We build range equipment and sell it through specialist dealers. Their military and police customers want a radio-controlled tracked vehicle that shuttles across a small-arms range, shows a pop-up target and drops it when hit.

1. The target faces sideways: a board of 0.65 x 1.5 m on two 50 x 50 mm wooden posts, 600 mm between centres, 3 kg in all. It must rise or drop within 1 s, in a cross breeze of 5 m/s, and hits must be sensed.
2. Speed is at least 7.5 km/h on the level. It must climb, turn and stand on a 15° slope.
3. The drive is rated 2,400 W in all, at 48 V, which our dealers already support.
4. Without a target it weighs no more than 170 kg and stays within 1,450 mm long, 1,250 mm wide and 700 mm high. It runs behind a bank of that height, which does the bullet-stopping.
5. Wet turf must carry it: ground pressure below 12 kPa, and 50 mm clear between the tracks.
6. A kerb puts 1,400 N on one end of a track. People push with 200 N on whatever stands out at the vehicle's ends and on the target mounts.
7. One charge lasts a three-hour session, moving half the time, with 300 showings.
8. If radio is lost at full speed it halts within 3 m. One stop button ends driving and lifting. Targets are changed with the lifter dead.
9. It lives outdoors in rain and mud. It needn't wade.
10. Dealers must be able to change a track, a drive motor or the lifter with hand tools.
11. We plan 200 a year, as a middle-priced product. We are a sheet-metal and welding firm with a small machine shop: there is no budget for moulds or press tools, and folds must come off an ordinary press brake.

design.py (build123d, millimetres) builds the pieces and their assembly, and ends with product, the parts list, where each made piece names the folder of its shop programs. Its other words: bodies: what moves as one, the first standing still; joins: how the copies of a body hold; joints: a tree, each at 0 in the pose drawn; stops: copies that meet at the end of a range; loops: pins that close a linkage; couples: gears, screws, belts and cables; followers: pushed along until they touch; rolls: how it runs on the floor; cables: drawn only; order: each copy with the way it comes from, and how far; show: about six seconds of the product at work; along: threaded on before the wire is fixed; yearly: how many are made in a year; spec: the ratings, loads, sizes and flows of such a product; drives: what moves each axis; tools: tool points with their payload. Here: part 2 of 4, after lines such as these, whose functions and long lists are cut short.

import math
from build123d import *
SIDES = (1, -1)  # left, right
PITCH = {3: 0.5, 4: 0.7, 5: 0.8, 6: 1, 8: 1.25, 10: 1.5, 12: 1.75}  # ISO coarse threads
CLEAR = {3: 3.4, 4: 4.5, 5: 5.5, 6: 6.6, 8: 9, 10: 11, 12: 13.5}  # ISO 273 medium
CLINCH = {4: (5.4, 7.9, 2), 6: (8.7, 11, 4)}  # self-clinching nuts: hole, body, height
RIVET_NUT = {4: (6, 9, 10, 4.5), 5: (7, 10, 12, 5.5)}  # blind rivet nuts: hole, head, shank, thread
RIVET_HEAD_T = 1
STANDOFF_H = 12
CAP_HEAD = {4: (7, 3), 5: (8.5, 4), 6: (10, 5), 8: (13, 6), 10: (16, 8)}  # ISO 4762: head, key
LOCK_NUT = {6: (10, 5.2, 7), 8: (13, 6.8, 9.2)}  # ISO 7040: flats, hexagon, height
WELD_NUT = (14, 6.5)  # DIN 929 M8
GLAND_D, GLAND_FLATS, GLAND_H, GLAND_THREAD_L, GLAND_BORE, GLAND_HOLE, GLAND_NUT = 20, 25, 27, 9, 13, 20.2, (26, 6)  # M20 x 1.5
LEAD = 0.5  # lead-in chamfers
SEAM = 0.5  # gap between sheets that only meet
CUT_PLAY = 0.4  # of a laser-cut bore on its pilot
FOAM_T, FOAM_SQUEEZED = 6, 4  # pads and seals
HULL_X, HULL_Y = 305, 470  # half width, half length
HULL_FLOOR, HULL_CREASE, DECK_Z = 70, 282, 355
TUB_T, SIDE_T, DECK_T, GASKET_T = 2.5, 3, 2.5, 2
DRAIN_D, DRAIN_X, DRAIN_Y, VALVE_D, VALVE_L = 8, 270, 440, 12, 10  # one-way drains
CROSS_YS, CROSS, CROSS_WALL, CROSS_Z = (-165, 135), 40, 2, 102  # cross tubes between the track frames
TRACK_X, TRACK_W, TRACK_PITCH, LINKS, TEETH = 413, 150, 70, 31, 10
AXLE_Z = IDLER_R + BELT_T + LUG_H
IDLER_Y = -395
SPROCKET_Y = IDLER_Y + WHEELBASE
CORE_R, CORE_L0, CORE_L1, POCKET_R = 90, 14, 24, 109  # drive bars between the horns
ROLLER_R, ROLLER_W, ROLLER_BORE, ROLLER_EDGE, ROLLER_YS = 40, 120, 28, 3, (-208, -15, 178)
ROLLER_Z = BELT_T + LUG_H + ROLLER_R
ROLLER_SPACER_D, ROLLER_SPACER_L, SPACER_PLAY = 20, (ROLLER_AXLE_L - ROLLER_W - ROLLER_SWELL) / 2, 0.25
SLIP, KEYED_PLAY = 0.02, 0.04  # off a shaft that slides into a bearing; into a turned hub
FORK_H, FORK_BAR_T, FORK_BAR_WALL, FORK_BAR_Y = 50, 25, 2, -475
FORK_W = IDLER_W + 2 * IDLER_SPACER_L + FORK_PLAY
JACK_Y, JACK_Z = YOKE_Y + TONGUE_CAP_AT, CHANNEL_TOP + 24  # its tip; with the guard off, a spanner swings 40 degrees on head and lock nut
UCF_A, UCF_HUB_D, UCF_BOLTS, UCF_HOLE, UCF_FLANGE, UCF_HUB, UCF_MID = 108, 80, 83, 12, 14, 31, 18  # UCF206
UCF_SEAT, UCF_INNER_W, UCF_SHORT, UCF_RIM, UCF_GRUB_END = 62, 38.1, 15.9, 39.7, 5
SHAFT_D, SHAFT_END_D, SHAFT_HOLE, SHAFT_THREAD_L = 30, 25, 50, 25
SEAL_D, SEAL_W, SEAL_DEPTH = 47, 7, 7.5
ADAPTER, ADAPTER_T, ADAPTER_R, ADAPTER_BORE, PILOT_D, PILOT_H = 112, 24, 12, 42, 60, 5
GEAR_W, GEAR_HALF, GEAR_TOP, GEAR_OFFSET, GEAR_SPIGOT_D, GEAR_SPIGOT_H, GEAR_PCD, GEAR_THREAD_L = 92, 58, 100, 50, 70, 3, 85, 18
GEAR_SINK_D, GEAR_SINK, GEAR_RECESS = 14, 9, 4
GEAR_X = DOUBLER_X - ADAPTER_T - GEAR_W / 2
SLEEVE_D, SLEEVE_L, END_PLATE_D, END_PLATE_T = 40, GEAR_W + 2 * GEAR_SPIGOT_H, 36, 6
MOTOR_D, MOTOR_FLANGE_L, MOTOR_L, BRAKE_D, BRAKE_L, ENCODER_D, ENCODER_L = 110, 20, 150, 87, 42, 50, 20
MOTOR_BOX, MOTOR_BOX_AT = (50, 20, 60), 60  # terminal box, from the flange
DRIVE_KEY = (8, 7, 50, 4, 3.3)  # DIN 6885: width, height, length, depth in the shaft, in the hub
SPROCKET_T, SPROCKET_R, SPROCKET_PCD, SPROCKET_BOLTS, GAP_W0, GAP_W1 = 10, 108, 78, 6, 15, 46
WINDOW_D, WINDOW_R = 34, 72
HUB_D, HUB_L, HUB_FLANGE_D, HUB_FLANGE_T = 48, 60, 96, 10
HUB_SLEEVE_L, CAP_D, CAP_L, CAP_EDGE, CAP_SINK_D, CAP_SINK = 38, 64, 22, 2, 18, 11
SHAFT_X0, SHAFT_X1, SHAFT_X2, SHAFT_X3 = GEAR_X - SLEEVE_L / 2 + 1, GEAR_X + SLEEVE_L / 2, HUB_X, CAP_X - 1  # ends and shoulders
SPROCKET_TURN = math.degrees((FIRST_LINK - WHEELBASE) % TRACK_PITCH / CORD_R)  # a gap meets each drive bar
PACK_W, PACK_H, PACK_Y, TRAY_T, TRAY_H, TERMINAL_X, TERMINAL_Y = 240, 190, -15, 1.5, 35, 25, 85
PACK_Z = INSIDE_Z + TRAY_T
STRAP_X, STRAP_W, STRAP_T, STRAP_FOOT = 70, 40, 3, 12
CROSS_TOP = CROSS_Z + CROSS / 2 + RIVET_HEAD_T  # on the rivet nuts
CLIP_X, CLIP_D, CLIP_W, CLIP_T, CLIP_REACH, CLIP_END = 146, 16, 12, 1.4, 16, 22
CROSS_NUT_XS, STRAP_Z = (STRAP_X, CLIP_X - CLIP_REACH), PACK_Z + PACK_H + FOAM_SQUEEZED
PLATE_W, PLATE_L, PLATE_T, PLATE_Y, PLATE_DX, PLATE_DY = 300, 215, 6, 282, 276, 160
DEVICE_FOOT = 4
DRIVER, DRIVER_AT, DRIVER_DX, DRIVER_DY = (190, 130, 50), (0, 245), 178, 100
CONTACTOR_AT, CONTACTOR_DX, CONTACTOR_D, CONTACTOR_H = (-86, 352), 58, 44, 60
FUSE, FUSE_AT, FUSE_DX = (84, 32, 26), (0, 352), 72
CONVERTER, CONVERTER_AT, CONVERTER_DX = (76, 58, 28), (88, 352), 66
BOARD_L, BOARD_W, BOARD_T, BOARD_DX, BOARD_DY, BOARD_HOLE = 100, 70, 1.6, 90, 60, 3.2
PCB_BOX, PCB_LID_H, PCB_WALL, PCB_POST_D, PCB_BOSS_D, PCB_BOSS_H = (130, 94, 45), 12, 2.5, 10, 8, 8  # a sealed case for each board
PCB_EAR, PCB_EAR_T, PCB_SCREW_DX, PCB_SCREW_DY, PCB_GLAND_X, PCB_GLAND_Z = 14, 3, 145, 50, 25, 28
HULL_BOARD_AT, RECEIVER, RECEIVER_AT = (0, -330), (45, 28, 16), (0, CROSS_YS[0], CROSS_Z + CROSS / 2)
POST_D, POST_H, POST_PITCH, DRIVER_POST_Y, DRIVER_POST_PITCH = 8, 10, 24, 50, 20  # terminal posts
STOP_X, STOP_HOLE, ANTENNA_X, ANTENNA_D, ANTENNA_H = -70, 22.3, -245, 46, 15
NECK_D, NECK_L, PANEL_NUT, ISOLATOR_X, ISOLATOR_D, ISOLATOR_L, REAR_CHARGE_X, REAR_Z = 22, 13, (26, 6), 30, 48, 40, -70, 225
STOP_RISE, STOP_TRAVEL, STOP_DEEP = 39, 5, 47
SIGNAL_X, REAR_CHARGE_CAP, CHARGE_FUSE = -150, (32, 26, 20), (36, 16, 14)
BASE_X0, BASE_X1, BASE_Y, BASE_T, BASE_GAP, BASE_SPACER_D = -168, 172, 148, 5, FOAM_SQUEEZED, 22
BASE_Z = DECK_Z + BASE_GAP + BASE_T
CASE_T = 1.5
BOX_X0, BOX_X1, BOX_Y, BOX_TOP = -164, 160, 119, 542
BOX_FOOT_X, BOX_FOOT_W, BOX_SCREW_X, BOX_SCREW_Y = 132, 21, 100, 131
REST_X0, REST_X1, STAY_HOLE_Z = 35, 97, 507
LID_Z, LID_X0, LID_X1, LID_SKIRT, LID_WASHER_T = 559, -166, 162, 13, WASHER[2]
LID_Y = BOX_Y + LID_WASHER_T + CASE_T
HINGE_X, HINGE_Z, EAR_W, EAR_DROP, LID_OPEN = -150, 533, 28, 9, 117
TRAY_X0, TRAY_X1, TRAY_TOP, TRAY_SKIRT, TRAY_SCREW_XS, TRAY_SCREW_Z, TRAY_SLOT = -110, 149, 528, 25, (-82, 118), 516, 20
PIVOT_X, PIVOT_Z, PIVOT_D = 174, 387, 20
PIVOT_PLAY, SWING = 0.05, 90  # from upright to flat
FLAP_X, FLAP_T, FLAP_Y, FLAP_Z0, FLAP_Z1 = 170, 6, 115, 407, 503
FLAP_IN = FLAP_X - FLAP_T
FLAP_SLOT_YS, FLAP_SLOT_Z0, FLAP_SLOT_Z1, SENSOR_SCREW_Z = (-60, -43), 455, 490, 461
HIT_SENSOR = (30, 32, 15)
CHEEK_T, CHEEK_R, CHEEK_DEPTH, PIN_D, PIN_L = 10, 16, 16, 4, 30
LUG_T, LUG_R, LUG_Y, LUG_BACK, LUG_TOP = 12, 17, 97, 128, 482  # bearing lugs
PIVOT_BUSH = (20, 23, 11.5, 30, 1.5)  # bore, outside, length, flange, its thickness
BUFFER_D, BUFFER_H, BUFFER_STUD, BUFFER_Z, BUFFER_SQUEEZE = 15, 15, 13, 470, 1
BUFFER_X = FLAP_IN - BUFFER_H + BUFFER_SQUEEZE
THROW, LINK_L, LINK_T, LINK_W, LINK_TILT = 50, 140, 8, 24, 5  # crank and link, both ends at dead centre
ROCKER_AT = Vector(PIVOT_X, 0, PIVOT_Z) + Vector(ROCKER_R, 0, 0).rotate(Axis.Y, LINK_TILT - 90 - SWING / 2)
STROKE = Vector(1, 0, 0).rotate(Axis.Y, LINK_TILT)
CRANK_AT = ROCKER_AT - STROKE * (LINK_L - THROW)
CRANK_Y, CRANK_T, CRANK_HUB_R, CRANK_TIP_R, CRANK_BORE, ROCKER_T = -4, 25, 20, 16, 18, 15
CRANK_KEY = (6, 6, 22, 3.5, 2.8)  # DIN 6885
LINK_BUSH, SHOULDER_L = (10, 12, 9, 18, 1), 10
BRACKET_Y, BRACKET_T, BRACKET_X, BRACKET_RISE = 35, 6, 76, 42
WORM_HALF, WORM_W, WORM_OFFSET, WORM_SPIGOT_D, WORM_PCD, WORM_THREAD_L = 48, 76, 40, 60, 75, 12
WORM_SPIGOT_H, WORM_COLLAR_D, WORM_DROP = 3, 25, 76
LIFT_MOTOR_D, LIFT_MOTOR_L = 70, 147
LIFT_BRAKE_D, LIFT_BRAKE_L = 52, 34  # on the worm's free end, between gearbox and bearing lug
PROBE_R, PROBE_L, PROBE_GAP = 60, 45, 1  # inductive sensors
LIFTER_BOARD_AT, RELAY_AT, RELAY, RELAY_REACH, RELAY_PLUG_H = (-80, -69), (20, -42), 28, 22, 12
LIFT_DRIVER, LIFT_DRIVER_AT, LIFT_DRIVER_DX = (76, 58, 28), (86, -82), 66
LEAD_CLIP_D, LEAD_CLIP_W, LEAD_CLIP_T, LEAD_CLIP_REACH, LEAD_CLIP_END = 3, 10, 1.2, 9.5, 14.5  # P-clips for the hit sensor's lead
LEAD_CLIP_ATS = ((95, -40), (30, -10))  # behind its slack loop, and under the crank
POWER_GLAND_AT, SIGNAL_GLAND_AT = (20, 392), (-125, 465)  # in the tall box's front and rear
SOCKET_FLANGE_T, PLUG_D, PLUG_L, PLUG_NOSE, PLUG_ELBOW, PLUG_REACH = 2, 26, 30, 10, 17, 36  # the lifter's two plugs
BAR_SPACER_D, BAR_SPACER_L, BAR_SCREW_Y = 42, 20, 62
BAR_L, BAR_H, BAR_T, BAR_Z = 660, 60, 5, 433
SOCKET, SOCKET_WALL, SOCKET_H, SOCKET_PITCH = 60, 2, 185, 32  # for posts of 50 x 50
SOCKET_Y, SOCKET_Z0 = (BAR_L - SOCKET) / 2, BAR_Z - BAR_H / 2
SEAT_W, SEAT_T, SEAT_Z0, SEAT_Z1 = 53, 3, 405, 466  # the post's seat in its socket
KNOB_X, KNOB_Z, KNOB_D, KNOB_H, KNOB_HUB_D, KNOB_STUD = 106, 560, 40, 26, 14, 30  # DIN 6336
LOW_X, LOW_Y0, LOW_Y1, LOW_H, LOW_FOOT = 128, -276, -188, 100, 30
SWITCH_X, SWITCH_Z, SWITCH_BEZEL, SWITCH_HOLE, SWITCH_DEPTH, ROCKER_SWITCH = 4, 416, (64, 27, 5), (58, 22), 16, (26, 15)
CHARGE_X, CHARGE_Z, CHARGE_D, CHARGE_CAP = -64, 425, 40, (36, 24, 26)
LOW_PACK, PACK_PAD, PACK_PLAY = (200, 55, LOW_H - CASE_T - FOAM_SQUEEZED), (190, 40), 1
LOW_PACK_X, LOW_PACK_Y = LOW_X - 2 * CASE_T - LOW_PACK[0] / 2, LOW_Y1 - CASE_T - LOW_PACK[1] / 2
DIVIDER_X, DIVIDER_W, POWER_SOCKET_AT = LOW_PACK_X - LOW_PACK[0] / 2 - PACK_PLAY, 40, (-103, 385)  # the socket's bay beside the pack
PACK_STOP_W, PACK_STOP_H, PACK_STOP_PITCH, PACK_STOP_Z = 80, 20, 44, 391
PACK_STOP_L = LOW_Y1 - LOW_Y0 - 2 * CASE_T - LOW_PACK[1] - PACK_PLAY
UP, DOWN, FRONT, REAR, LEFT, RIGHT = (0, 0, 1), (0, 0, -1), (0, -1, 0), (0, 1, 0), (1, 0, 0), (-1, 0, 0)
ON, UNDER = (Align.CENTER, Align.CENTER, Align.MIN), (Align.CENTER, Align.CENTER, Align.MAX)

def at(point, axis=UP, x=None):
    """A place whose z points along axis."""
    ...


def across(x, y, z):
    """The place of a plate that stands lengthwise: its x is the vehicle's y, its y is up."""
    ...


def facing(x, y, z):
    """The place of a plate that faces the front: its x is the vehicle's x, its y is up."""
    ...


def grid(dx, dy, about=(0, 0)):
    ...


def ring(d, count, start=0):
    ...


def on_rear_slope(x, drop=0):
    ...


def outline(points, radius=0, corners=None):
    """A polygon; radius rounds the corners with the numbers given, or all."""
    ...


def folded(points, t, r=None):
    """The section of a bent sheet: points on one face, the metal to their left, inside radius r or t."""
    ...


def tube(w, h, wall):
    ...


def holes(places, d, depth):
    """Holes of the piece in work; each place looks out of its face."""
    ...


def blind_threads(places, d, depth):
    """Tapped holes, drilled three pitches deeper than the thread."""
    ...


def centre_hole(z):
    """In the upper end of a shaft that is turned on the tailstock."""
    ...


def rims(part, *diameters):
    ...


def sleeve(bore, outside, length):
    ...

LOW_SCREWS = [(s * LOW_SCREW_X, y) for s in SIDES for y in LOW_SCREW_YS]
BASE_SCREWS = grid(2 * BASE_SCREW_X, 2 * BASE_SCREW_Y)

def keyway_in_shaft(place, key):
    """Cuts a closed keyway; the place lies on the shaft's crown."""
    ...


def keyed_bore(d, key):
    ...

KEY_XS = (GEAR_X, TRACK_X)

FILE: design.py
def make_drive_shaft():
    length = SHAFT_X3 - SHAFT_X0
    with BuildPart() as shaft:
        Cylinder((SHAFT_END_D - KEYED_PLAY) / 2, length, align=ON)
        with Locations((0, 0, SHAFT_X1 - SHAFT_X0)):
            Cylinder((SHAFT_D - SLIP) / 2, SHAFT_X2 - SHAFT_X1, align=ON)
        ends = shaft.edges().filter_by(GeomType.CIRCLE).sort_by(Axis.Z)
        chamfer([ends[0], ends[-1], *rims(shaft, SHAFT_D - SLIP)], 2 * LEAD)
        blind_threads([(0, 0, length), at((0, 0, 0), DOWN)], 10, SHAFT_THREAD_L)
        for x in KEY_XS:
            keyway_in_shaft(at((SHAFT_END_D / 2, 0, x - SHAFT_X0), LEFT, UP), DRIVE_KEY)
    return shaft.part


def make_end_plate():
    """Draws the shaft's shoulder against the gearbox's hollow output."""
    return make_ring(CLEAR[10], END_PLATE_D, END_PLATE_T)


def make_gear_adapter():
    """Centres the gearbox in the wall plate, holds the lip seal and takes the bearing's bolts; the gearbox lies on z = 0."""
    with BuildPart() as adapter:
        with BuildSketch():
            RectangleRounded(ADAPTER, ADAPTER, ADAPTER_R)
        extrude(amount=ADAPTER_T)
        Cylinder(PILOT_D / 2, ADAPTER_T + PILOT_H, align=ON)
        Hole(ADAPTER_BORE / 2)
        holes([(0, 0, ADAPTER_T + PILOT_H)], SEAL_D, SEAL_DEPTH)
        holes([at((0, 0, 0), DOWN)], GEAR_SPIGOT_D, GEAR_RECESS)
        chamfer([*rims(adapter, PILOT_D, SEAL_D).group_by(Axis.Z)[-1], rims(adapter, GEAR_SPIGOT_D).sort_by(Axis.Z)[0]], LEAD)
        holes([(x, y, ADAPTER_T) for x, y in grid(UCF_BOLTS, UCF_BOLTS)], 10, ADAPTER_T)  # M10
        with Locations(*[(x, y, ADAPTER_T) for x, y in ring(GEAR_PCD, 4)]):
            CounterBoreHole(CLEAR[8] / 2, GEAR_SINK_D / 2, GEAR_SINK)
    return adapter.part


HUB_SEAT = (HUB_L - SPROCKET_T) / 2  # where the sprocket lies on the hub's flange


def make_sprocket_hub():
    with BuildPart() as hub:
        Cylinder(HUB_D / 2, HUB_L, align=ON)
        with Locations((0, 0, HUB_SEAT)):
            Cylinder(HUB_FLANGE_D / 2, HUB_FLANGE_T, align=UNDER)
        Hole(SHAFT_END_D / 2)
        ends = hub.edges().filter_by(GeomType.CIRCLE).group_by(Axis.Z)
        chamfer([*ends[0], *ends[-1], *rims(hub, HUB_FLANGE_D)], LEAD)
        extrude(keyed_bore(SHAFT_END_D, DRIVE_KEY), amount=HUB_L, mode=Mode.SUBTRACT)
        holes([(x, y, HUB_SEAT) for x, y in ring(SPROCKET_PCD, SPROCKET_BOLTS)], 8, HUB_FLANGE_T)  # M8
    return hub.part


def make_sprocket():
    with BuildPart() as sprocket:
        with BuildSketch() as disc:
            Circle(SPROCKET_R)
            with PolarLocations(0, TEETH):
                Polygon((CORE_R, -GAP_W0 / 2), (SPROCKET_R, -GAP_W1 / 2), (SPROCKET_R, GAP_W1 / 2), (CORE_R, GAP_W0 / 2), align=None, mode=Mode.SUBTRACT)
            fillet(disc.vertices(), 4)
            Circle((HUB_D + CUT_PLAY) / 2, mode=Mode.SUBTRACT)
            with Locations(*ring(SPROCKET_PCD, SPROCKET_BOLTS)):
                Circle(CLEAR[8] / 2, mode=Mode.SUBTRACT)
            with PolarLocations(WINDOW_R, TEETH, 180 / TEETH):
                Circle(WINDOW_D / 2, mode=Mode.SUBTRACT)
        extrude(amount=SPROCKET_T)
    return sprocket.part


def make_hub_sleeve():
    return sleeve(SHAFT_END_D + SPACER_PLAY, HUB_D, HUB_SLEEVE_L)


def make_hub_cap():
    with BuildPart() as cap:
        Cylinder(CAP_D / 2, CAP_L, align=ON)
        chamfer(rims(cap, CAP_D), CAP_EDGE)
        with Locations((0, 0, CAP_L)):
            CounterBoreHole(CLEAR[10] / 2, CAP_SINK_D / 2, CAP_SINK)
    return cap.part


# ---------------------------------------------------------------- battery bay and equipment plate


def make_battery_tray():
    half = PACK_W / 2 + 2 * TRAY_T
    with BuildPart() as tray:
        for plane in (Plane.XZ, Plane.YZ):
            extrude(plane * folded([(-half, TRAY_H), (-half, 0), (half, 0), (half, TRAY_H)], TRAY_T), amount=half - 3 * TRAY_T, both=True)
        with BuildSketch():
            RectangleRounded(PACK_W - 2 * TRAY_H, PACK_W - 2 * TRAY_H, 10)
        extrude(amount=TRAY_T, mode=Mode.SUBTRACT)
    return tray.part


def make_battery_strap():
    reach, leg, top = (CROSS_YS[1] - CROSS_YS[0]) / 2, PACK_W / 2 + STRAP_T, STRAP_Z - CROSS_TOP
    section = [(-reach - STRAP_FOOT, 0), (-leg, 0), (-leg, top), (leg, top), (leg, 0), (reach + STRAP_FOOT, 0)]
    with BuildPart() as strap:
        extrude(Plane.YZ * folded(section, STRAP_T), amount=STRAP_W / 2, both=True)
        holes([(0, s * reach, STRAP_T) for s in SIDES], CLEAR[5], STRAP_T)
    return strap.part


DEVICE_SCREWS = grid(DRIVER_DX, DRIVER_DY, DRIVER_AT) + [(x + s * dx / 2, y) for (x, y), dx in ((CONTACTOR_AT, CONTACTOR_DX), (FUSE_AT, FUSE_DX), (CONVERTER_AT, CONVERTER_DX)) for s in SIDES]


def make_equipment_plate():
    """It also spreads the driver's heat."""
    with BuildPart() as plate:
        with BuildSketch():
            RectangleRounded(PLATE_W, PLATE_L, 8)
            with Locations(*grid(PLATE_DX, PLATE_DY)):
                Circle(CLEAR[6] / 2, mode=Mode.SUBTRACT)
            with Locations(*[(x, y - PLATE_Y) for x, y in DEVICE_SCREWS]):
                Circle(4 / 2, mode=Mode.SUBTRACT)  # M4
        extrude(amount=-PLATE_T)
    return plate.part


def make_control_board():
    with BuildPart() as board:
        with BuildSketch():
            Rectangle(BOARD_L, BOARD_W)
            with Locations(*grid(BOARD_DX, BOARD_DY)):
                Circle(BOARD_HOLE / 2, mode=Mode.SUBTRACT)
        extrude(amount=BOARD_T)
    return board.part


# ---------------------------------------------------------------- lifter

BOX_SCREWS = grid(2 * BOX_SCREW_X, 2 * BOX_SCREW_Y)
RELAY_SCREW = (RELAY_AT[0] + RELAY_REACH, RELAY_AT[1])
LIFTER_CASE_SCREWS = grid(PCB_SCREW_DX, PCB_SCREW_DY, LIFTER_BOARD_AT)
LIFT_DRIVER_SCREWS = [(LIFT_DRIVER_AT[0] + s * LIFT_DRIVER_DX / 2, LIFT_DRIVER_AT[1]) for s in SIDES]
LEAD_CLIP_SCREWS = [(x, y + s * LEAD_CLIP_REACH) for (x, y), s in zip(LEAD_CLIP_ATS, SIDES)]


def make_lifter_base():
    with BuildPart() as base:
        with BuildSketch():
            with Locations(((BASE_X0 + BASE_X1) / 2, 0)):
                RectangleRounded(BASE_X1 - BASE_X0, 2 * BASE_Y, 6)
            for spots, d in ((BASE_SCREWS, CLEAR[8]), (BOX_SCREWS + [RELAY_SCREW], 5), (LIFTER_CASE_SCREWS + LIFT_DRIVER_SCREWS + LEAD_CLIP_SCREWS, 4)):
                with Locations(*spots):
                    Circle(d / 2, mode=Mode.SUBTRACT)
        extrude(amount=-BASE_T)
    return base.part


def make_base_spacer():
    with BuildPart() as spacer:
        Cylinder(BASE_SPACER_D / 2, BASE_GAP, align=ON)
        Hole(CLEAR[8] / 2)
    return spacer.part


def make_bearing_lug():
    """Carries the lifter shaft and a buffer; the origin is on the shaft's axis."""
    back, front, foot, top = LUG_BACK - PIVOT_X, BUFFER_X - PIVOT_X, BASE_Z - PIVOT_Z, LUG_TOP - PIVOT_Z
    with BuildPart() as lug:
        with BuildSketch():
            Polygon((back, foot), (BASE_X1 - PIVOT_X, foot), (0, -LUG_R / 2), (0, LUG_R / 2), (front, LUG_R / 2), (front, top), (back, top), align=None)
            Circle(LUG_R)
            Circle(PIVOT_BUSH[1] / 2, mode=Mode.SUBTRACT)
        extrude(amount=LUG_T / 2, both=True)
        blind_threads([at((front, BUFFER_Z - PIVOT_Z, 0), LEFT)], 4, BUFFER_STUD + 2)
    return lug.part


PROBES = [(s * PROBE_R * STROKE.X, s * PROBE_R * STROKE.Z) for s in SIDES]


def make_motor_bracket():
    foot = BASE_Z - CRANK_AT.Z
    with BuildPart() as bracket:
        with BuildSketch():
            add(outline([(-BRACKET_X, foot), (BRACKET_X, foot), (BRACKET_X, BRACKET_RISE), (-BRACKET_X, BRACKET_RISE)], 25, (2, 3)))
            Circle((WORM_SPIGOT_D + CUT_PLAY) / 2, mode=Mode.SUBTRACT)
            with Locations(*ring(WORM_PCD, 4, 45)):
                Circle(CLEAR[6] / 2, mode=Mode.SUBTRACT)
            with Locations(*PROBES):
                Circle(8 / 2, mode=Mode.SUBTRACT)  # M8 x 1 for the sensors
        extrude(amount=BRACKET_T / 2, both=True)
    return bracket.part


def make_crank():
    with BuildPart() as crank:
        with BuildSketch():
            lean = math.degrees(math.asin((CRANK_HUB_R - CRANK_TIP_R) / THROW))
            flank = [Vector(x, 0) + Vector(0, r).rotate(Axis.Z, -lean) for x, r in ((0, CRANK_HUB_R), (THROW, CRANK_TIP_R))]
            with BuildLine():
                ThreePointArc(flank[0], (-CRANK_HUB_R, 0), (flank[0].X, -flank[0].Y))
                ThreePointArc(flank[1], (THROW + CRANK_TIP_R, 0), (flank[1].X, -flank[1].Y))
                for s in SIDES:
                    Line(*[(p.X, s * p.Y) for p in flank])
            make_face()
            add(keyed_bore(CRANK_BORE, CRANK_KEY), mode=Mode.SUBTRACT)
            with Locations((THROW, 0)):
                Circle(8 / 2, mode=Mode.SUBTRACT)  # M8 for the crank pin
        extrude(amount=CRANK_T / 2, both=True)
        holes([at((-CRANK_HUB_R, 0, 0), RIGHT)], 5, CRANK_HUB_R)  # M5 for the set screw
    return crank.part


def make_link():
    with BuildPart() as link:
        with BuildSketch():
            SlotCenterToCenter(LINK_L, LINK_W)
            with GridLocations(LINK_L, 0, 2, 1):
                Circle(LINK_BUSH[1] / 2, mode=Mode.SUBTRACT)
        extrude(amount=LINK_T / 2, both=True)
    return link.part


def make_flap():
    """Drawn flat: x is the vehicle's y, y its height above the crossbar's middle."""
    with BuildPart() as flap:
        with BuildSketch():
            with Locations((0, (FLAP_Z0 + FLAP_Z1) / 2 - BAR_Z)):
                RectangleRounded(2 * FLAP_Y, FLAP_Z1 - FLAP_Z0, 2)
            with GridLocations(2 * BAR_SCREW_Y, 0, 2, 1):
                Circle(CLEAR[8] / 2, mode=Mode.SUBTRACT)
            with Locations(*[(y, (FLAP_SLOT_Z0 + FLAP_SLOT_Z1) / 2 - BAR_Z) for y in FLAP_SLOT_YS]):
                SlotOverall(FLAP_SLOT_Z1 - FLAP_SLOT_Z0, CLEAR[5], rotation=90, mode=Mode.SUBTRACT)
        extrude(amount=FLAP_T / 2, both=True)
    return flap.part


def make_flap_cheek():
    """The origin is on the lifter shaft's axis."""
    face, low, top = FLAP_IN - PIVOT_X, FLAP_Z0 - PIVOT_Z, FLAP_Z1 - FLAP_T - PIVOT_Z
    with BuildPart() as cheek:
        with BuildSketch():
            Polygon((face, top), (face - CHEEK_DEPTH / 2, top), (face - CHEEK_DEPTH, low), (-CHEEK_R * 0.7, -CHEEK_R * 0.7), (0, 0), (0, low), (face, low), align=None)
            Circle(CHEEK_R)
            Circle(PIVOT_D / 2, mode=Mode.SUBTRACT)
        extrude(amount=CHEEK_T / 2, both=True)
        holes([at((CHEEK_R, 0, 0), LEFT)], PIN_D, 4 * CHEEK_R)
    return cheek.part


def make_rocker():
    """Welded behind the flap; the origin is on its pin."""
    face, eye = FLAP_IN - ROCKER_AT.X, LINK_W / 2
    with BuildPart() as rocker:
        with BuildSketch():
            Polygon((0, -eye), (face, -2.5 * eye), (face, 3.5 * eye), (0, eye), align=None)
            Circle(eye)
            Circle(8 / 2, mode=Mode.SUBTRACT)  # M8 for the pin
        extrude(amount=ROCKER_T / 2, both=True)
    return rocker.part


CHEEK_Y = FLAP_Y - CHEEK_T / 2


def make_lifter_shaft():
    with BuildPart() as shaft:
        Cylinder((PIVOT_D - PIVOT_PLAY) / 2, 2 * FLAP_Y)
        chamfer(rims(shaft, PIVOT_D - PIVOT_PLAY), 2 * LEAD)
        centre_hole(FLAP_Y)
        holes([at((PIVOT_D / 2, 0, s * CHEEK_Y), LEFT) for s in SIDES], PIN_D, PIVOT_D)
    return shaft.part


def box_side(s, plan, gland):
    """A side of the tall box with its foot, standing on the plan given; the origin is the middle of the base."""
    top, bend = BOX_TOP - BASE_Z, 2 * CASE_T
    with BuildPart() as box:
        extrude(Plane.XY.offset(SEAM) * plan, amount=top - SEAM, dir=UP)
        Box(2 * (BOX_FOOT_X + CASE_T), 2 * BOX_Y, bend + CASE_T, align=ON, mode=Mode.SUBTRACT)  # bend reliefs
        foot = folded([(s * (BOX_Y - CASE_T), 2 * bend), (s * (BOX_Y - CASE_T), 0), (s * (BOX_Y + BOX_FOOT_W), 0)][::s], CASE_T)
        extrude(Plane.YZ * foot, amount=BOX_FOOT_X, both=True)
        with Locations(((REST_X0 + REST_X1) / 2, s * (BOX_Y - CASE_T / 2), top)):
            Box(REST_X1 - REST_X0, CASE_T, LID_Z - CASE_T - BOX_TOP, align=ON)  # the lid rests here
        holes([(x, y, CASE_T) for x, y in BOX_SCREWS], CLEAR[5], CASE_T)
        holes([at((HINGE_X, BOX_Y, z - BASE_Z), REAR) for z in (HINGE_Z, STAY_HOLE_Z)], CLEAR[6], 2 * BOX_Y)
        holes([at((gland[0], BOX_Y, gland[1] - BASE_Z), REAR)], GLAND_HOLE, 2 * BOX_Y)
        with BuildSketch(Plane.XZ), Locations(*[(x - (TRAY_SLOT - CLEAR[6]) / 2, TRAY_SCREW_Z - BASE_Z) for x in TRAY_SCREW_XS]):
            SlotOverall(TRAY_SLOT, CLEAR[6])
        extrude(amount=BOX_Y, both=True, mode=Mode.SUBTRACT)
    return box.part


def make_lifter_box():
    """The front side and the back wall."""
    # The rear side is welded on, since the whole U is too deep for the brake
    return box_side(-1, folded([(BOX_X0, BOX_Y - CASE_T), (BOX_X0, -BOX_Y), (BOX_X1, -BOX_Y)], CASE_T), POWER_GLAND_AT)


def make_box_side():
    return box_side(1, outline([(BOX_X0, BOX_Y - CASE_T), (BOX_X1, BOX_Y - CASE_T), (BOX_X1, BOX_Y), (BOX_X0, BOX_Y)]), SIGNAL_GLAND_AT)


def make_inner_cover():
    """Keeps fingers from the crank when the lid is open; the origin is on its top."""
    half, clear = BOX_Y - CASE_T, 2 * CASE_T + SEAM
    with BuildPart() as cover:
        section = folded([(half, -TRAY_SKIRT), (half, 0), (-half, 0), (-half, -TRAY_SKIRT)], CASE_T)
        extrude(Plane.YZ.offset(TRAY_X0) * section, amount=TRAY_X1 - clear - TRAY_X0, dir=LEFT)
        extrude(Plane.XZ * folded([(TRAY_X1, -TRAY_SKIRT), (TRAY_X1, 0), (0, 0)], CASE_T), amount=half - clear, both=True)
        holes([at((x, half, TRAY_SCREW_Z - TRAY_TOP), REAR) for x in TRAY_SCREW_XS], CLINCH[6][0], 2 * half)
    return cover.part


def make_lid():
    clear, ear = 2 * CASE_T + SEAM, LID_Z - HINGE_Z + EAR_DROP
    with BuildPart() as lid:
        section = folded([(LID_Y, -LID_SKIRT), (LID_Y, 0), (-LID_Y, 0), (-LID_Y, -LID_SKIRT)], CASE_T)
        extrude(Plane.YZ.offset(LID_X0) * section, amount=LID_X1 - clear - LID_X0, dir=LEFT)
        extrude(Plane.XZ * folded([(LID_X1, -LID_SKIRT), (LID_X1, 0), (0, 0)], CASE_T), amount=LID_Y - clear, both=True)
        ears = outline([(LID_X0, -LID_SKIRT), (LID_X0, -ear), (LID_X0 + EAR_W, -ear), (LID_X0 + EAR_W, -LID_SKIRT)], EAR_DROP, (1, 2))
        for s in SIDES:
            extrude(Plane.XZ.offset(s * (LID_Y - CASE_T / 2)) * ears, amount=CASE_T / 2, both=True)
        holes([at((HINGE_X, LID_Y, HINGE_Z - LID_Z), REAR)], 6.3, 2 * LID_Y)
    return lid.part


def make_bar_spacer():
    return sleeve(CLEAR[8], BAR_SPACER_D, BAR_SPACER_L)


SOCKET_SCREWS = [p for s in SIDES for p in grid(SOCKET_PITCH, SOCKET_PITCH, (-s * SOCKET_Y, 0))]


def make_crossbar():
    with BuildPart() as bar:
        with BuildSketch():
            RectangleRounded(BAR_L, BAR_H, 2)
            with GridLocations(2 * BAR_SCREW_Y, 0, 2, 1):
                Circle(CLEAR[8] / 2, mode=Mode.SUBTRACT)
            with Locations(*SOCKET_SCREWS):
                Circle(CLEAR[6] / 2, mode=Mode.SUBTRACT)
        extrude(amount=BAR_T / 2, both=True)
    return bar.part


def make_post_socket():
    with BuildPart() as socket:
        extrude(tube(SOCKET, SOCKET, SOCKET_WALL), amount=SOCKET_H)
        holes([at((SOCKET / 2, y, z), LEFT) for y, z in grid(SOCKET_PITCH, SOCKET_PITCH, (0, BAR_H / 2))], CLEAR[6], SOCKET_WALL)
        holes([at((-SOCKET / 2, 0, KNOB_Z - SOCKET_Z0), RIGHT)], CLEAR[8], SOCKET_WALL)
    return socket.part


def make_post_seat():
    """The floor of a socket, above its screws, whose nuts it carries; the origin is on the socket's wall, between them."""
    low, top = SEAT_Z0 - BAR_Z, SEAT_Z1 - BAR_Z
    with BuildPart() as seat:
        extrude(Plane.XZ * folded([(0, low), (0, top), (-SEAT_W, top)], SEAT_T), amount=SEAT_W / 2, both=True)
        holes([at((0, y, z), LEFT) for y, z in grid(SOCKET_PITCH, SOCKET_PITCH)], CLINCH[6][0], SEAT_T)
    return seat.part


def make_low_box():
    """Hood over the lifter's own battery; the origin is the middle of its front at the deck."""
    inside, top = LOW_X - CASE_T, LOW_H - CASE_T
    section = [(-LOW_X - LOW_FOOT, 0), (-inside, 0), (-inside, top), (inside, top), (inside, 0), (LOW_X + LOW_FOOT, 0)]
    with BuildPart() as box:
        extrude(Plane.XZ * folded(section, CASE_T), amount=LOW_Y1 - LOW_Y0, dir=REAR)
        holes([(x, y - LOW_Y0, CASE_T) for x, y in LOW_SCREWS], CLEAR[6], CASE_T)
    return box.part


def low_end():
    inside, top = LOW_X - CASE_T, LOW_H - CASE_T
    with BuildPart() as end:
        extrude(outline([(-inside, 0), (inside, 0), (inside, top), (-inside, top)], CASE_T, (2, 3)), amount=CASE_T / 2, both=True)
    return end.part


def make_low_back():
    with BuildPart() as back:
        add(low_end())
        holes([(POWER_SOCKET_AT[0], POWER_SOCKET_AT[1] - DECK_Z, CASE_T / 2)], STOP_HOLE, CASE_T)
    return back.part


def make_pack_divider():
    """Keeps the pack off the power socket."""
    with BuildPart() as divider:
        Box(DIVIDER_W, LOW_H - CASE_T, CASE_T, align=(Align.MAX, Align.MIN, Align.MAX))
    return divider.part


PACK_STOP_SCREWS = [(SWITCH_X + s * PACK_STOP_PITCH / 2, PACK_STOP_Z) for s in SIDES]


def make_low_front():
    with BuildPart() as front:
        add(low_end())
        with BuildSketch():
            with Locations((SWITCH_X, SWITCH_Z - DECK_Z)):
                Rectangle(*SWITCH_HOLE)
            with Locations((CHARGE_X, CHARGE_Z - DECK_Z)):
                Circle(STOP_HOLE / 2)
            with Locations(*[(x, z - DECK_Z) for x, z in PACK_STOP_SCREWS]):
                Circle(CLEAR[4] / 2)
        extrude(amount=CASE_T, both=True, mode=Mode.SUBTRACT)
    return front.part


def make_pack_stop():
    half = PACK_STOP_W / 2
    with BuildPart() as stop:
        extrude(folded([(-half, PACK_STOP_L), (-half, 0), (half, 0), (half, PACK_STOP_L)], CASE_T), amount=PACK_STOP_H / 2, both=True)
        holes([at((s * PACK_STOP_PITCH / 2, 0, 0), FRONT) for s in SIDES], CLINCH[4][0], CASE_T)
    return stop.part


def make_pack_pad():
    with BuildPart() as pad:
        with BuildSketch():
            RectangleRounded(*PACK_PAD, 5)
        extrude(amount=FOAM_T)
    return pad.part


# ---------------------------------------------------------------- bought units

GEAR_THREADS = [at((s * GEAR_W / 2, y, z), (s, 0, 0)) for s in SIDES for y, z in ring(GEAR_PCD, 4)]


def make_gear_case():
    """Hypoid gearbox with a hollow output, tapped on both faces; the origin is the middle of its output."""
    with BuildPart() as case:
        with BuildSketch(Plane.YZ), Locations((0, (GEAR_TOP - GEAR_HALF) / 2)):
            RectangleRounded(2 * GEAR_HALF, GEAR_TOP + GEAR_HALF, 6)
        extrude(amount=GEAR_W / 2, both=True)
        with Locations(across(0, 0, 0)):
            Cylinder(GEAR_SPIGOT_D / 2 - SLIP, SLEEVE_L)
            Hole(SLEEVE_D / 2 + SLIP)
        holes(GEAR_THREADS, 8, GEAR_THREAD_L)
    return case.part


def make_output_sleeve():
    with BuildPart() as part:
        with BuildSketch():
            Circle(SLEEVE_D / 2)
            add(keyed_bore(SHAFT_END_D, DRIVE_KEY), mode=Mode.SUBTRACT)
        extrude(amount=SLEEVE_L / 2, both=True)
    return part.part


def make_drive_motor():
    with BuildPart() as motor:
        with BuildSketch():
            RectangleRounded(MOTOR_D, MOTOR_D, 14)
        extrude(amount=MOTOR_FLANGE_L)
        with BuildSketch(Plane.XY.offset(MOTOR_FLANGE_L)):
            Circle(MOTOR_D / 2)
            with PolarLocations(MOTOR_D / 2, 20):
                Rectangle(12, 8, mode=Mode.SUBTRACT)  # cooling ribs
        extrude(amount=MOTOR_L)
        with Locations((0, MOTOR_D / 2, MOTOR_BOX_AT)):
            Box(*MOTOR_BOX)
    return motor.part


def make_motor_brake():
    with BuildPart() as brake:
        Cylinder(BRAKE_D / 2, BRAKE_L, align=ON)
        chamfer(rims(brake, BRAKE_D), 2)
    return brake.part


def make_motor_encoder():
    with BuildPart() as encoder:
        Cylinder(ENCODER_D / 2, ENCODER_L, align=ON)
        fillet(encoder.edges().sort_by(Axis.Z)[-1], 3)
    return encoder.part


def make_flange_bearing():
    """Housing and outer ring."""
    with BuildPart() as housing:
        with BuildSketch():
            RectangleRounded(UCF_A, UCF_A, (UCF_A - UCF_BOLTS) / 2)
        extrude(amount=UCF_FLANGE)
        Cylinder(UCF_HUB_D / 2, UCF_HUB, align=ON)
        chamfer(rims(housing, UCF_HUB_D).sort_by(Axis.Z)[-1], 3)
        with Locations(at((0, UCF_HUB_D / 2 - 1, UCF_MID + 4), REAR)):
            Cylinder(3, 9, align=ON)  # grease nipple
        Hole(UCF_RIM / 2 + 0.05)
        holes([(0, 0, UCF_HUB), at((0, 0, 0), DOWN)], UCF_SEAT, 4)
        holes([(x, y, UCF_FLANGE) for x, y in grid(UCF_BOLTS, UCF_BOLTS)], UCF_HOLE, UCF_FLANGE)
    return housing.part


def grub_seats(radius):
    return [Rot(0, 0, turn) * across(radius, 0, UCF_INNER_W - UCF_GRUB_END) for turn in (-60, 60)]


def make_flange_bearing_ring():
    with BuildPart() as part:
        add(sleeve(SHAFT_D, UCF_RIM, UCF_INNER_W))
        holes(grub_seats(UCF_RIM / 2), 6, UCF_RIM / 2)
    return part.part

def make_lip_seal():
    shaft, bore = SHAFT_D / 2, SEAL_D / 2
    section = [(bore, 0), (bore, SEAL_W), (bore - 2, SEAL_W), (bore - 2, 2), (shaft + 2, 2), (shaft + 2, SEAL_W - 0.5), (shaft - SLIP, SEAL_W - 2), (shaft + 1, 2), (shaft - SLIP, 0.5), (shaft + 1.5, 0)]
    with BuildPart() as seal:
        revolve(Plane.XZ * outline(section), Axis.Z)
    return seal.part


def make_key(key):
    with BuildPart() as part:
        with BuildSketch():
            SlotOverall(key[2], key[0])
        extrude(amount=key[1])
    return part.part


def make_ring(bore, outside, width):
    with BuildPart() as part:
        Cylinder(outside / 2, width, align=ON)
        Hole(bore / 2)
    return part.part


def make_inner_ring(bearing):
    return make_ring(bearing[0], bearing[3], bearing[2])


def make_outer_ring(bearing):
    return make_ring(bearing[3] + 0.1, bearing[1], bearing[2])


def make_bush(bush):
    bore, outside, length, flange, wall = bush
    with BuildPart() as part:
        Cylinder(outside / 2, length - wall, align=UNDER)
        Cylinder(flange / 2, wall, align=ON)
        Hole(bore / 2 + SLIP)
    return part.part


WORM_THREADS = [at((x, y, 0)) for x, y in ring(WORM_PCD, 4, 45)]


def make_worm_case():
    """The origin is on the output's axis, in the mounting face."""
    with BuildPart() as case:
        with BuildSketch(), Locations((0, (WORM_HALF - WORM_DROP) / 2)):
            RectangleRounded(2 * WORM_HALF, WORM_HALF + WORM_DROP, 6)
        extrude(amount=-WORM_W)
        Cylinder(WORM_SPIGOT_D / 2, WORM_SPIGOT_H, align=ON)
        holes([(0, 0, WORM_SPIGOT_H)], WORM_COLLAR_D + 2 * SLIP, WORM_W - 5)
        holes(WORM_THREADS, 6, WORM_THREAD_L)
    return case.part


def make_worm_output():
    """The origin is on its free end."""
    with BuildPart() as shaft:
        Cylinder((CRANK_BORE - SLIP) / 2, CRANK_T, align=UNDER)
        with Locations((0, 0, -CRANK_T)):
            Cylinder(WORM_COLLAR_D / 2, BRACKET_Y + WORM_W - 10 - CRANK_Y - CRANK_T, align=UNDER)
        keyway_in_shaft(at((CRANK_BORE / 2, 0, -CRANK_T / 2), LEFT, UP), CRANK_KEY)
    return shaft.part


def make_lifter_motor():
    with BuildPart() as motor:
        Cylinder(LIFT_MOTOR_D / 2, LIFT_MOTOR_L, align=ON)
        fillet(motor.edges().sort_by(Axis.Z)[-1], 6)
    return motor.part


def make_lifter_brake():
    with BuildPart() as brake:
        Cylinder(LIFT_BRAKE_D / 2, LIFT_BRAKE_L, align=ON)
        chamfer(rims(brake, LIFT_BRAKE_D), 2)
    return brake.part


def make_buffer():
    with BuildPart() as rubber:
        Cone(0.42 * BUFFER_D, BUFFER_D / 2, BUFFER_H, align=UNDER)
        fillet(rubber.edges().sort_by(Axis.Z)[0], 1)
        Cylinder(BUFFER_D / 2 - 1, 1.5, align=UNDER, mode=Mode.SUBTRACT)
    return rubber.part


def make_buffer_stud():
    with BuildPart() as stud:
        Cylinder(BUFFER_D / 2 - 1, 1.5, align=UNDER)
        Cylinder(4 / 2, BUFFER_STUD, align=ON)
    return stud.part


def make_star_knob():
    with BuildPart() as knob:
        with BuildSketch(Plane.XY.offset(KNOB_H / 2)) as star:
            Circle(KNOB_D / 2)
            with PolarLocations(0.56 * KNOB_D, 7):
                Circle(0.15 * KNOB_D, mode=Mode.SUBTRACT)
            fillet(star.vertices(), 0.06 * KNOB_D)
        extrude(amount=KNOB_H / 2)
        with Locations((0, 0, KNOB_H - 0.9 * KNOB_D)):
            Sphere(0.9 * KNOB_D, mode=Mode.INTERSECT)
        Cylinder(KNOB_HUB_D / 2, KNOB_H / 2, align=ON)
        holes([at((0, 0, 0), DOWN)], 9, KNOB_HUB_D + 1)
    return knob.part


def make_knob_stud():
    with BuildPart() as stud:
        Cylinder(9 / 2, KNOB_HUB_D + 1, align=ON)
        Cylinder(8 / 2, KNOB_STUD, align=UNDER)
        chamfer(stud.edges().sort_by(Axis.Z)[0], 0.75)
    return stud.part


def posts(spots, z):
    """Terminal posts on the piece in work."""
    with Locations(*[(x, y, z) for x, y in spots]):
        Cylinder(POST_D / 2, POST_H, align=ON)


def make_pack(size, terminals=()):
    with BuildPart() as pack:
        with BuildSketch():
            RectangleRounded(size[0], size[1], 6)
        extrude(amount=size[2])
        fillet(pack.faces().sort_by(Axis.Z)[-1].edges(), 3)
        if terminals:
            posts(terminals, size[2])
    return pack.part


def make_device(size, screws, terminals=()):
    """A case on a foot plate that stands out at both ends."""
    with BuildPart() as device:
        with BuildSketch():
            RectangleRounded(size[0], size[1], 3)
            with Locations(*screws):
                Circle(CLEAR[4] / 2, mode=Mode.SUBTRACT)
        extrude(amount=DEVICE_FOOT)
        with BuildSketch():
            RectangleRounded(2 * screws[0][0] - 12, size[1], 3)
        extrude(amount=size[2])
        if terminals:
            posts(terminals, size[2])
    return device.part


def pair(dx):
    return [(s * dx / 2, 0) for s in SIDES]


def make_motor_driver():
    """Three phases a side, the battery between them."""
    with BuildPart() as driver:
        add(make_device(DRIVER, grid(DRIVER_DX, DRIVER_DY), [((k - 3.5) * DRIVER_POST_PITCH, DRIVER_POST_Y) for k in range(8)]))
        with Locations((0, -DRIVER[1] / 2, DRIVER[2])), GridLocations(10, 0, 15, 1):
            Box(5, 2 * DRIVER_DY, 20, mode=Mode.SUBTRACT)  # fins
    return driver.part


def make_contactor():
    with BuildPart() as contactor:
        with BuildSketch():
            SlotCenterToCenter(CONTACTOR_DX, 12)
            with Locations(*pair(CONTACTOR_DX)):
                Circle(CLEAR[4] / 2, mode=Mode.SUBTRACT)
        extrude(amount=DEVICE_FOOT)
        Cylinder(CONTACTOR_D / 2, CONTACTOR_H, align=ON)
        posts(pair(POST_PITCH), CONTACTOR_H)
    return contactor.part


def make_relay():
    """With its sealed plug on top."""
    with BuildPart() as relay:
        Box(RELAY, RELAY, RELAY, align=ON)
        with BuildSketch(), Locations((RELAY_REACH / 2, 0)):
            SlotCenterToCenter(RELAY_REACH, 14)
        extrude(amount=CASE_T)
        holes([(RELAY_REACH, 0, CASE_T)], CLEAR[5], CASE_T)
        with BuildSketch(Plane.XY.offset(RELAY)):
            RectangleRounded(RELAY - 2, RELAY - 2, 3)
        extrude(amount=RELAY_PLUG_H)
    return relay.part


PCB_POSTS = grid(PCB_BOX[0] - PCB_POST_D - 2, PCB_BOX[1] - PCB_POST_D - 2)
PCB_THREADS = [at((x, y, PCB_BOSS_H)) for x, y in grid(BOARD_DX, BOARD_DY)]
PCB_LID_THREADS = [at((x, y, PCB_BOX[2])) for x, y in PCB_POSTS]
PCB_GLANDS = [facing(-s * PCB_GLAND_X, -PCB_BOX[1] / 2, PCB_GLAND_Z) for s in SIDES]


def pcb_shell(height):
    """One half of a board's case, open at the top, with a post in each corner."""
    with BuildPart() as shell:
        with BuildSketch():
            RectangleRounded(*PCB_BOX[:2], PCB_POST_D / 2 + 1)
        extrude(amount=height)
        with BuildSketch(Plane.XY.offset(PCB_WALL)):
            RectangleRounded(PCB_BOX[0] - 2 * PCB_WALL, PCB_BOX[1] - 2 * PCB_WALL, PCB_POST_D / 2)
            with Locations(*PCB_POSTS):
                Circle(PCB_POST_D / 2, mode=Mode.SUBTRACT)
        extrude(amount=height, mode=Mode.SUBTRACT)
    return shell.part


def make_board_case():
    with BuildPart() as case:
        add(pcb_shell(PCB_BOX[2]))
        with BuildSketch():
            RectangleRounded(PCB_BOX[0] + 2 * PCB_EAR, PCB_SCREW_DY + PCB_EAR, PCB_EAR_T)
            Rectangle(PCB_BOX[0] - PCB_WALL, PCB_BOX[1], mode=Mode.SUBTRACT)
            with Locations(*grid(PCB_SCREW_DX, PCB_SCREW_DY)):
                Circle(CLEAR[4] / 2, mode=Mode.SUBTRACT)
        extrude(amount=PCB_EAR_T)
        with Locations(*PCB_THREADS):
            Cylinder(PCB_BOSS_D / 2, PCB_BOSS_H, align=UNDER)
        holes(PCB_THREADS, 3, PCB_BOSS_H - PCB_WALL)
        holes(PCB_LID_THREADS, 4, PCB_LID_H)
        holes(PCB_GLANDS, GLAND_HOLE, PCB_WALL)
    return case.part


def make_board_case_lid():
    with BuildPart() as lid:
        add(pcb_shell(PCB_LID_H))
        holes([(x, y, PCB_LID_H) for x, y in PCB_POSTS], CLEAR[4], PCB_LID_H)
    return lid.part


def make_cable_gland():
    with BuildPart() as gland:
        Cylinder(GLAND_FLATS / 2 - 1, GLAND_H, align=ON)
        fillet(gland.edges().sort_by(Axis.Z)[-1], 4)
        for z, height in ((0, GLAND_NUT[1]), (GLAND_NUT[1] + 2, 10)):
            extrude(hexagon(GLAND_FLATS, z), amount=height)
        Cylinder(GLAND_D / 2, GLAND_THREAD_L, align=UNDER)
        Hole(GLAND_BORE / 2)
    return gland.part


HIT_THREADS = [at((y - sum(FLAP_SLOT_YS) / 2, 0, 0)) for y in FLAP_SLOT_YS]


def make_hit_sensor():
    with BuildPart() as sensor:
        with BuildSketch():
            RectangleRounded(*HIT_SENSOR[:2], 3)
        extrude(amount=-HIT_SENSOR[2])
        holes(HIT_THREADS, 5, 10)
    return sensor.part


def make_probe():
    with BuildPart() as probe:
        Cylinder(8 / 2, PROBE_L, align=UNDER)
    return probe.part


def make_stop_body():
    """Collar and neck; the collar seats on the panel."""
    with BuildPart() as body:
        Cylinder(29.5 / 2, 11, align=ON)
        fillet(body.edges().sort_by(Axis.Z)[-1], 1.2)
        Cylinder(NECK_D / 2, NECK_L, align=UNDER)
        holes([(0, 0, 11)], 18.3, STOP_TRAVEL + 1)
    return body.part


def make_stop_head():
    with BuildPart() as head:
        with Locations((0, 0, STOP_RISE)):
            Cylinder(40 / 2, 19, align=UNDER)
            fillet(head.edges().sort_by(Axis.Z)[-1], 9)
            Cylinder(18 / 2, STOP_RISE - 10, align=UNDER)
    return head.part


def make_stop_contacts():
    with BuildPart() as contacts:
        with Locations((0, 0, -NECK_L)):
            Box(29.5, 29.5, 6, align=UNDER)
            with GridLocations(10, 0, 2, 1):
                Box(9.7, 38, STOP_DEEP - NECK_L, align=UNDER)
    return contacts.part


def make_isolator():
    """It lies behind the panel, with its neck through it."""
    with BuildPart() as body:
        Cylinder(ISOLATOR_D / 2, ISOLATOR_L, align=UNDER)
        Cylinder(NECK_D / 2, NECK_L, align=ON)
        posts(pair(POST_PITCH), -ISOLATOR_L - POST_H)
        holes([(0, 0, NECK_L)], 10.2, NECK_L)
        holes([(0, 0, 0)], 16.2, 3.2)
    return body.part


def make_isolator_key():
    with BuildPart() as key:
        Cylinder(10 / 2, NECK_L + 2, align=ON)
        Cylinder(16 / 2, 3, align=UNDER)
        with BuildSketch(Plane.XY.offset(NECK_L + 2)):
            SlotOverall(NECK_D - 1, 10)
        extrude(amount=20)
    return key.part


def make_charge_socket():
    """With its sprung cap shut."""
    with BuildPart() as socket:
        Cylinder(CHARGE_D / 2, 4, align=ON)
        with BuildSketch():
            RectangleRounded(*CHARGE_CAP[:2], 5)
        extrude(amount=CHARGE_CAP[2])
        fillet(socket.faces().sort_by(Axis.Z)[-1].edges(), 2)
        with Locations(across(0, CHARGE_CAP[1] / 2, CHARGE_CAP[2] - 8)):
            Cylinder(3, CHARGE_CAP[0] - 12)  # the cap's hinge
        Cylinder(NECK_D / 2, NECK_L, align=UNDER)
    return socket.part


def make_drive_charge_socket():
    """With its cap screwed on."""
    with BuildPart() as socket:
        Cylinder(REAR_CHARGE_CAP[0] / 2, 3, align=ON)
        Cylinder(REAR_CHARGE_CAP[1] / 2, REAR_CHARGE_CAP[2], align=ON)
        fillet(socket.edges().sort_by(Axis.Z)[-1], 3)
        Cylinder(NECK_D / 2, NECK_L, align=UNDER)
    return socket.part


def make_lifter_socket():
    with BuildPart() as socket:
        Cylinder(PLUG_D / 2 + 2, SOCKET_FLANGE_T, align=ON)
        Cylinder(NECK_D / 2, NECK_L, align=UNDER)
        holes([(0, 0, SOCKET_FLANGE_T)], 16, PLUG_NOSE)
    return socket.part


def make_lifter_plug():
    """An elbow, whose lead leaves along x."""
    with BuildPart() as plug:
        Cylinder(PLUG_D / 2, PLUG_L, align=ON)
        fillet(plug.edges().sort_by(Axis.Z)[-1], 3)
        with Locations(across(0, 0, PLUG_ELBOW)):
            Cone(9, 6, PLUG_REACH, align=ON)
        Cylinder(16 / 2, PLUG_NOSE, align=UNDER)
    return plug.part


def make_antenna():
    with BuildPart() as antenna:
        Cylinder(ANTENNA_D / 2, ANTENNA_H, align=ON)
        fillet(antenna.edges().sort_by(Axis.Z)[-1], 4)
        Cylinder(10 / 2, NECK_L, align=UNDER)
    return antenna.part


def make_switch_bezel():
    """It snaps into the low box's front."""
    with BuildPart() as bezel:
        with BuildSketch():
            RectangleRounded(*SWITCH_BEZEL[:2], 3)
        extrude(amount=SWITCH_BEZEL[2])
        fillet(bezel.faces().sort_by(Axis.Z)[-1].edges(), 1.5)
        Box(SWITCH_HOLE[0] - 0.2, SWITCH_HOLE[1] - 0.2, SWITCH_DEPTH, align=UNDER)
        for s in SIDES:
            edge = SWITCH_HOLE[0] / 2
            extrude(Plane.XZ * outline([(s * (edge - 0.2), -CASE_T), (s * (edge + 0.5), -CASE_T), (s * (edge - 0.2), -8)]), amount=4, both=True)
            with Locations((s * (edge - 2), 0, -SWITCH_DEPTH)):
                Box(1.5, SWITCH_HOLE[1], SWITCH_DEPTH - 0.5, align=ON, mode=Mode.SUBTRACT)  # the barb's wall gives way
        with Locations((0, 0, SWITCH_BEZEL[2])):
            Box(ROCKER_SWITCH[0] + 2, ROCKER_SWITCH[1] + 0.1, 10, align=UNDER, mode=Mode.SUBTRACT)
    return bezel.part


def make_switch_rocker():
    """The origin is on its pivot."""
    half = ROCKER_SWITCH[0] / 2
    with BuildPart() as rocker:
        extrude(Plane.XZ * outline([(-half, -2), (half, -2), (half, 5), (0, 3.5), (-half, 3)], 0.8), amount=ROCKER_SWITCH[1] / 2, both=True)
    return rocker.part


def make_drain_valve():
    """A grommet with a bill that opens only outward; the origin is on the floor's underside."""
    with BuildPart() as valve:
        with Locations((0, 0, TUB_T + 0.5), (0, 0, -0.5)):
            Cylinder(VALVE_D / 2, 1)
        Cylinder(DRAIN_D / 2, TUB_T, align=ON)
        with Locations((0, 0, -1)):
            Cone(1, DRAIN_D / 2, VALVE_L, align=UNDER)
        holes([(0, 0, TUB_T + 1)], DRAIN_D - 3, TUB_T + 2)
    return valve.part


def make_cable_clip(d, width, t, reach, end, screw):
    middle = d / 2 + t
    with BuildPart() as clip:
        with BuildSketch(Plane.XZ):
            with Locations((0, middle)):
                Circle(middle)
            Rectangle(end, 2 * t, align=Align.MIN)
            with Locations((0, middle)):
                Circle(d / 2, mode=Mode.SUBTRACT)
        extrude(amount=width / 2, both=True)
        holes([(reach, 0, 2 * t)], CLEAR[screw], 2 * t)
    return clip.part


# ---------------------------------------------------------------- fasteners


def shank(d, length):
    with BuildPart() as part:
        Cylinder(d / 2, length, align=UNDER)
        chamfer(part.edges().sort_by(Axis.Z)[0], 0.6 * PITCH[d])
    return part.part


def hexagon(flats, z=0):
    with BuildSketch(Plane.XY.offset(z)) as shape:
        RegularPolygon(flats / 2, 6, major_radius=False)
    return shape.sketch


def make_cap_screw(d, length):
    head, key = CAP_HEAD[d]
    with BuildPart() as screw:
        Cylinder(head / 2, d, align=ON)
        chamfer(screw.edges().sort_by(Axis.Z)[-1], d / 10)
        add(shank(d, length))
        extrude(hexagon(key, d), amount=-0.55 * d, mode=Mode.SUBTRACT)
    return screw.part


def make_dome_screw(d, length, head, height, key):
    with BuildPart() as screw:
        Cylinder(head / 2, height, align=ON)
        fillet(screw.edges().sort_by(Axis.Z)[-1], min(0.8 * height, 0.25 * head))
        add(shank(d, length))
        extrude(hexagon(key, height), amount=-0.6 * height, mode=Mode.SUBTRACT)
    return screw.part


def make_countersunk_screw(d, length, head, key):
    with BuildPart() as screw:
        Cone(d / 2, head / 2, (head - d) / 2, align=UNDER)
        add(shank(d, length))
        extrude(hexagon(key), amount=-0.45 * d, mode=Mode.SUBTRACT)
    return screw.part


def make_set_screw(d, length):
    with BuildPart() as screw:
        add(shank(d, length))
        extrude(hexagon(d / 2), amount=-0.4 * length, mode=Mode.SUBTRACT)
    return screw.part


def make_hex_bolt(d, length, flats, height):
    with BuildPart() as bolt:
        extrude(hexagon(flats), amount=height)
        add(shank(d, length))
    return bolt.part


def make_shoulder_screw():
    with BuildPart() as screw:
        Cylinder((LINK_BUSH[0] - SLIP) / 2, SHOULDER_L, align=ON)
        with Locations((0, 0, SHOULDER_L)):
            Cylinder(16 / 2, 7, align=ON)
        add(shank(8, 13))
        extrude(hexagon(5, SHOULDER_L + 7), amount=-4, mode=Mode.SUBTRACT)
    return screw.part


def make_nut(d, flats, height, collar=0):
    with BuildPart() as nut:
        extrude(hexagon(flats), amount=height)
        if collar:
            Cylinder(0.47 * flats, collar, align=ON)
        Hole(d / 2)
    return nut.part


def make_clinch_nut(d):
    hole, body, height = CLINCH[d]
    with BuildPart() as nut:
        Cylinder(body / 2, height, align=ON)
        Cylinder(hole / 2, 0.9, align=UNDER)
        Hole(d / 2)
    return nut.part


def make_rivet_nut(d):
    hole, head, length, threaded = RIVET_NUT[d]
    with BuildPart() as nut:
        Cylinder(head / 2, RIVET_HEAD_T, align=ON)
        Cylinder(hole / 2, length, align=UNDER)
        Hole(d / 2)
        holes([(0, 0, RIVET_HEAD_T)], d + 0.6, RIVET_HEAD_T + length - threaded)
    return nut.part


def make_spring_pin():
    with BuildPart() as pin:
        Cylinder(PIN_D / 2, PIN_L, align=UNDER)
        chamfer(rims(pin, PIN_D), 0.75, 0.4)
        Hole(PIN_D / 2 - 0.8)
        Box(0.48, PIN_D, PIN_L, align=(Align.CENTER, Align.MAX, Align.MAX), mode=Mode.SUBTRACT)
    return pin.part


# ---------------------------------------------------------------- places

ENDS = (Rot(0, 0, 0), Rot(0, 0, 180))  # front, rear
GAP_WAY = (0, math.sin(math.radians(SPROCKET_TURN)), math.cos(math.radians(SPROCKET_TURN)))
WHEEL_AXES = {"idler": [at((s * TRACK_X, IDLER_Y, AXLE_Z), LEFT) for s in SIDES], "roller": [at((s * TRACK_X, y, ROLLER_Z), LEFT) for s in SIDES for y in ROLLER_YS]}
JACKS = [at((s * TRACK_X, JACK_Y, JACK_Z), REAR) for s in SIDES]
MOTORS = [facing(s * GEAR_X, SPROCKET_Y - GEAR_HALF, AXLE_Z + GEAR_OFFSET) for s in SIDES]
FLANGE_RING_X, FORK_BAR_X = HULL_X + UCF_MID - UCF_SHORT, TRACK_X + (FORK_W + FORK_BAR_T) / 2
CASES = [Pos(*HULL_BOARD_AT, HULL_FLOOR + STANDOFF_H) * ENDS[1], Pos(*LIFTER_BOARD_AT, BASE_Z) * ENDS[1]]  # their glands face the rear
BOARDS = [case * Pos(0, 0, PCB_BOSS_H) for case in CASES]
BOARD_CORNERS = [board * Pos(x, y) for board in BOARDS for x, y in grid(BOARD_DX, BOARD_DY)]
CLIPS = [at((s * CLIP_X, y, CROSS_TOP), UP, (-s, 0, 0)) for s in SIDES for y in CROSS_YS]
LEAD_CLIPS = [at((x, y, BASE_Z), UP, (0, s, 0)) for (x, y), s in zip(LEAD_CLIP_ATS, SIDES)]
STOP, ANTENNA, ISOLATOR = on_rear_slope(STOP_X), on_rear_slope(ANTENNA_X), at((ISOLATOR_X, HULL_Y - TUB_T, REAR_Z), REAR)
SWITCH, POWER_SOCKET, SIGNAL_SOCKET = facing(SWITCH_X, LOW_Y0, SWITCH_Z), at((POWER_SOCKET_AT[0], LOW_Y1, POWER_SOCKET_AT[1]), REAR), on_rear_slope(SIGNAL_X) * Rot(0, 0, 90)
POWER_GLAND, SIGNAL_GLAND = facing(POWER_GLAND_AT[0], -BOX_Y, POWER_GLAND_AT[1]), at((SIGNAL_GLAND_AT[0], BOX_Y, SIGNAL_GLAND_AT[1]), REAR)
GLANDS = [(case * gland, PCB_WALL) for case in CASES for gland in PCB_GLANDS] + [(POWER_GLAND, CASE_T), (SIGNAL_GLAND, CASE_T)]
DRIVE_CHARGE, LIFTER_CHARGE = at((REAR_CHARGE_X, HULL_Y, REAR_Z), REAR, RIGHT), facing(CHARGE_X, LOW_Y0, CHARGE_Z)
PACK_FACE = LOW_PACK_Y - LOW_PACK[1] / 2
CHARGE_FUSES = [at((0, PACK_Y, PACK_Z + PACK_H), UP, REAR), at((70, PACK_FACE, DECK_Z + 15), FRONT, RIGHT)]
WORM = facing(CRANK_AT.X, BRACKET_Y, CRANK_AT.Z)
LIFT_MOTOR = WORM * at((-WORM_HALF, -WORM_OFFSET, -WORM_W / 2), RIGHT)
LIFT_BRAKE = WORM * at((WORM_HALF, -WORM_OFFSET, -WORM_W / 2), LEFT)
CRANK = at((CRANK_AT.X, CRANK_Y, CRANK_AT.Z), FRONT, tuple(-STROKE))
LINK_FACE = CRANK_Y - SHOULDER_L + LINK_T + SEAM  # the bushes' flanges lie on it
HIT = across(FLAP_IN, sum(FLAP_SLOT_YS) / 2, SENSOR_SCREW_Z)
KNOBS = [at((KNOB_X, -s * SOCKET_Y, KNOB_Z), RIGHT) for s in SIDES]
STIFFENER_Z = DECK_Z - 2 * DECK_T


def copies(piece, places):
    return [place * piece for place in places]


def outward(s, x, y, z):
    """A place on side s, x from the middle, that looks outward."""
    return at((s * x, y, z), (s, 0, 0))


def on_drives(x):
    """Places on both sprockets' axes, with their x toward the keys."""
    return [at((s * x, SPROCKET_Y, AXLE_Z), (s, 0, 0), GAP_WAY) for s in SIDES]


def both_ends(wheel, reach):
    return [axis * at((0, 0, s * reach), (0, 0, s)) for axis in WHEEL_AXES[wheel] for s in SIDES]


def behind(place, depth):
    """Where a nut lies on the back of a panel."""
    return place * at((0, 0, -depth), DOWN)


if __name__ == "__main__":
    m4x8, m5x8, m5x16, m6x10, m6x12, m6x16, m8x20 = (make_cap_screw(*size) for size in ((4, 8), (5, 8), (5, 16), (6, 10), (6, 12), (6, 16), (8, 20)))
    lock_m6, lock_m8, clinch_m6, weld_nut = make_nut(6, *LOCK_NUT[6]), make_nut(8, *LOCK_NUT[8]), make_clinch_nut(6), make_nut(8, *WELD_NUT)
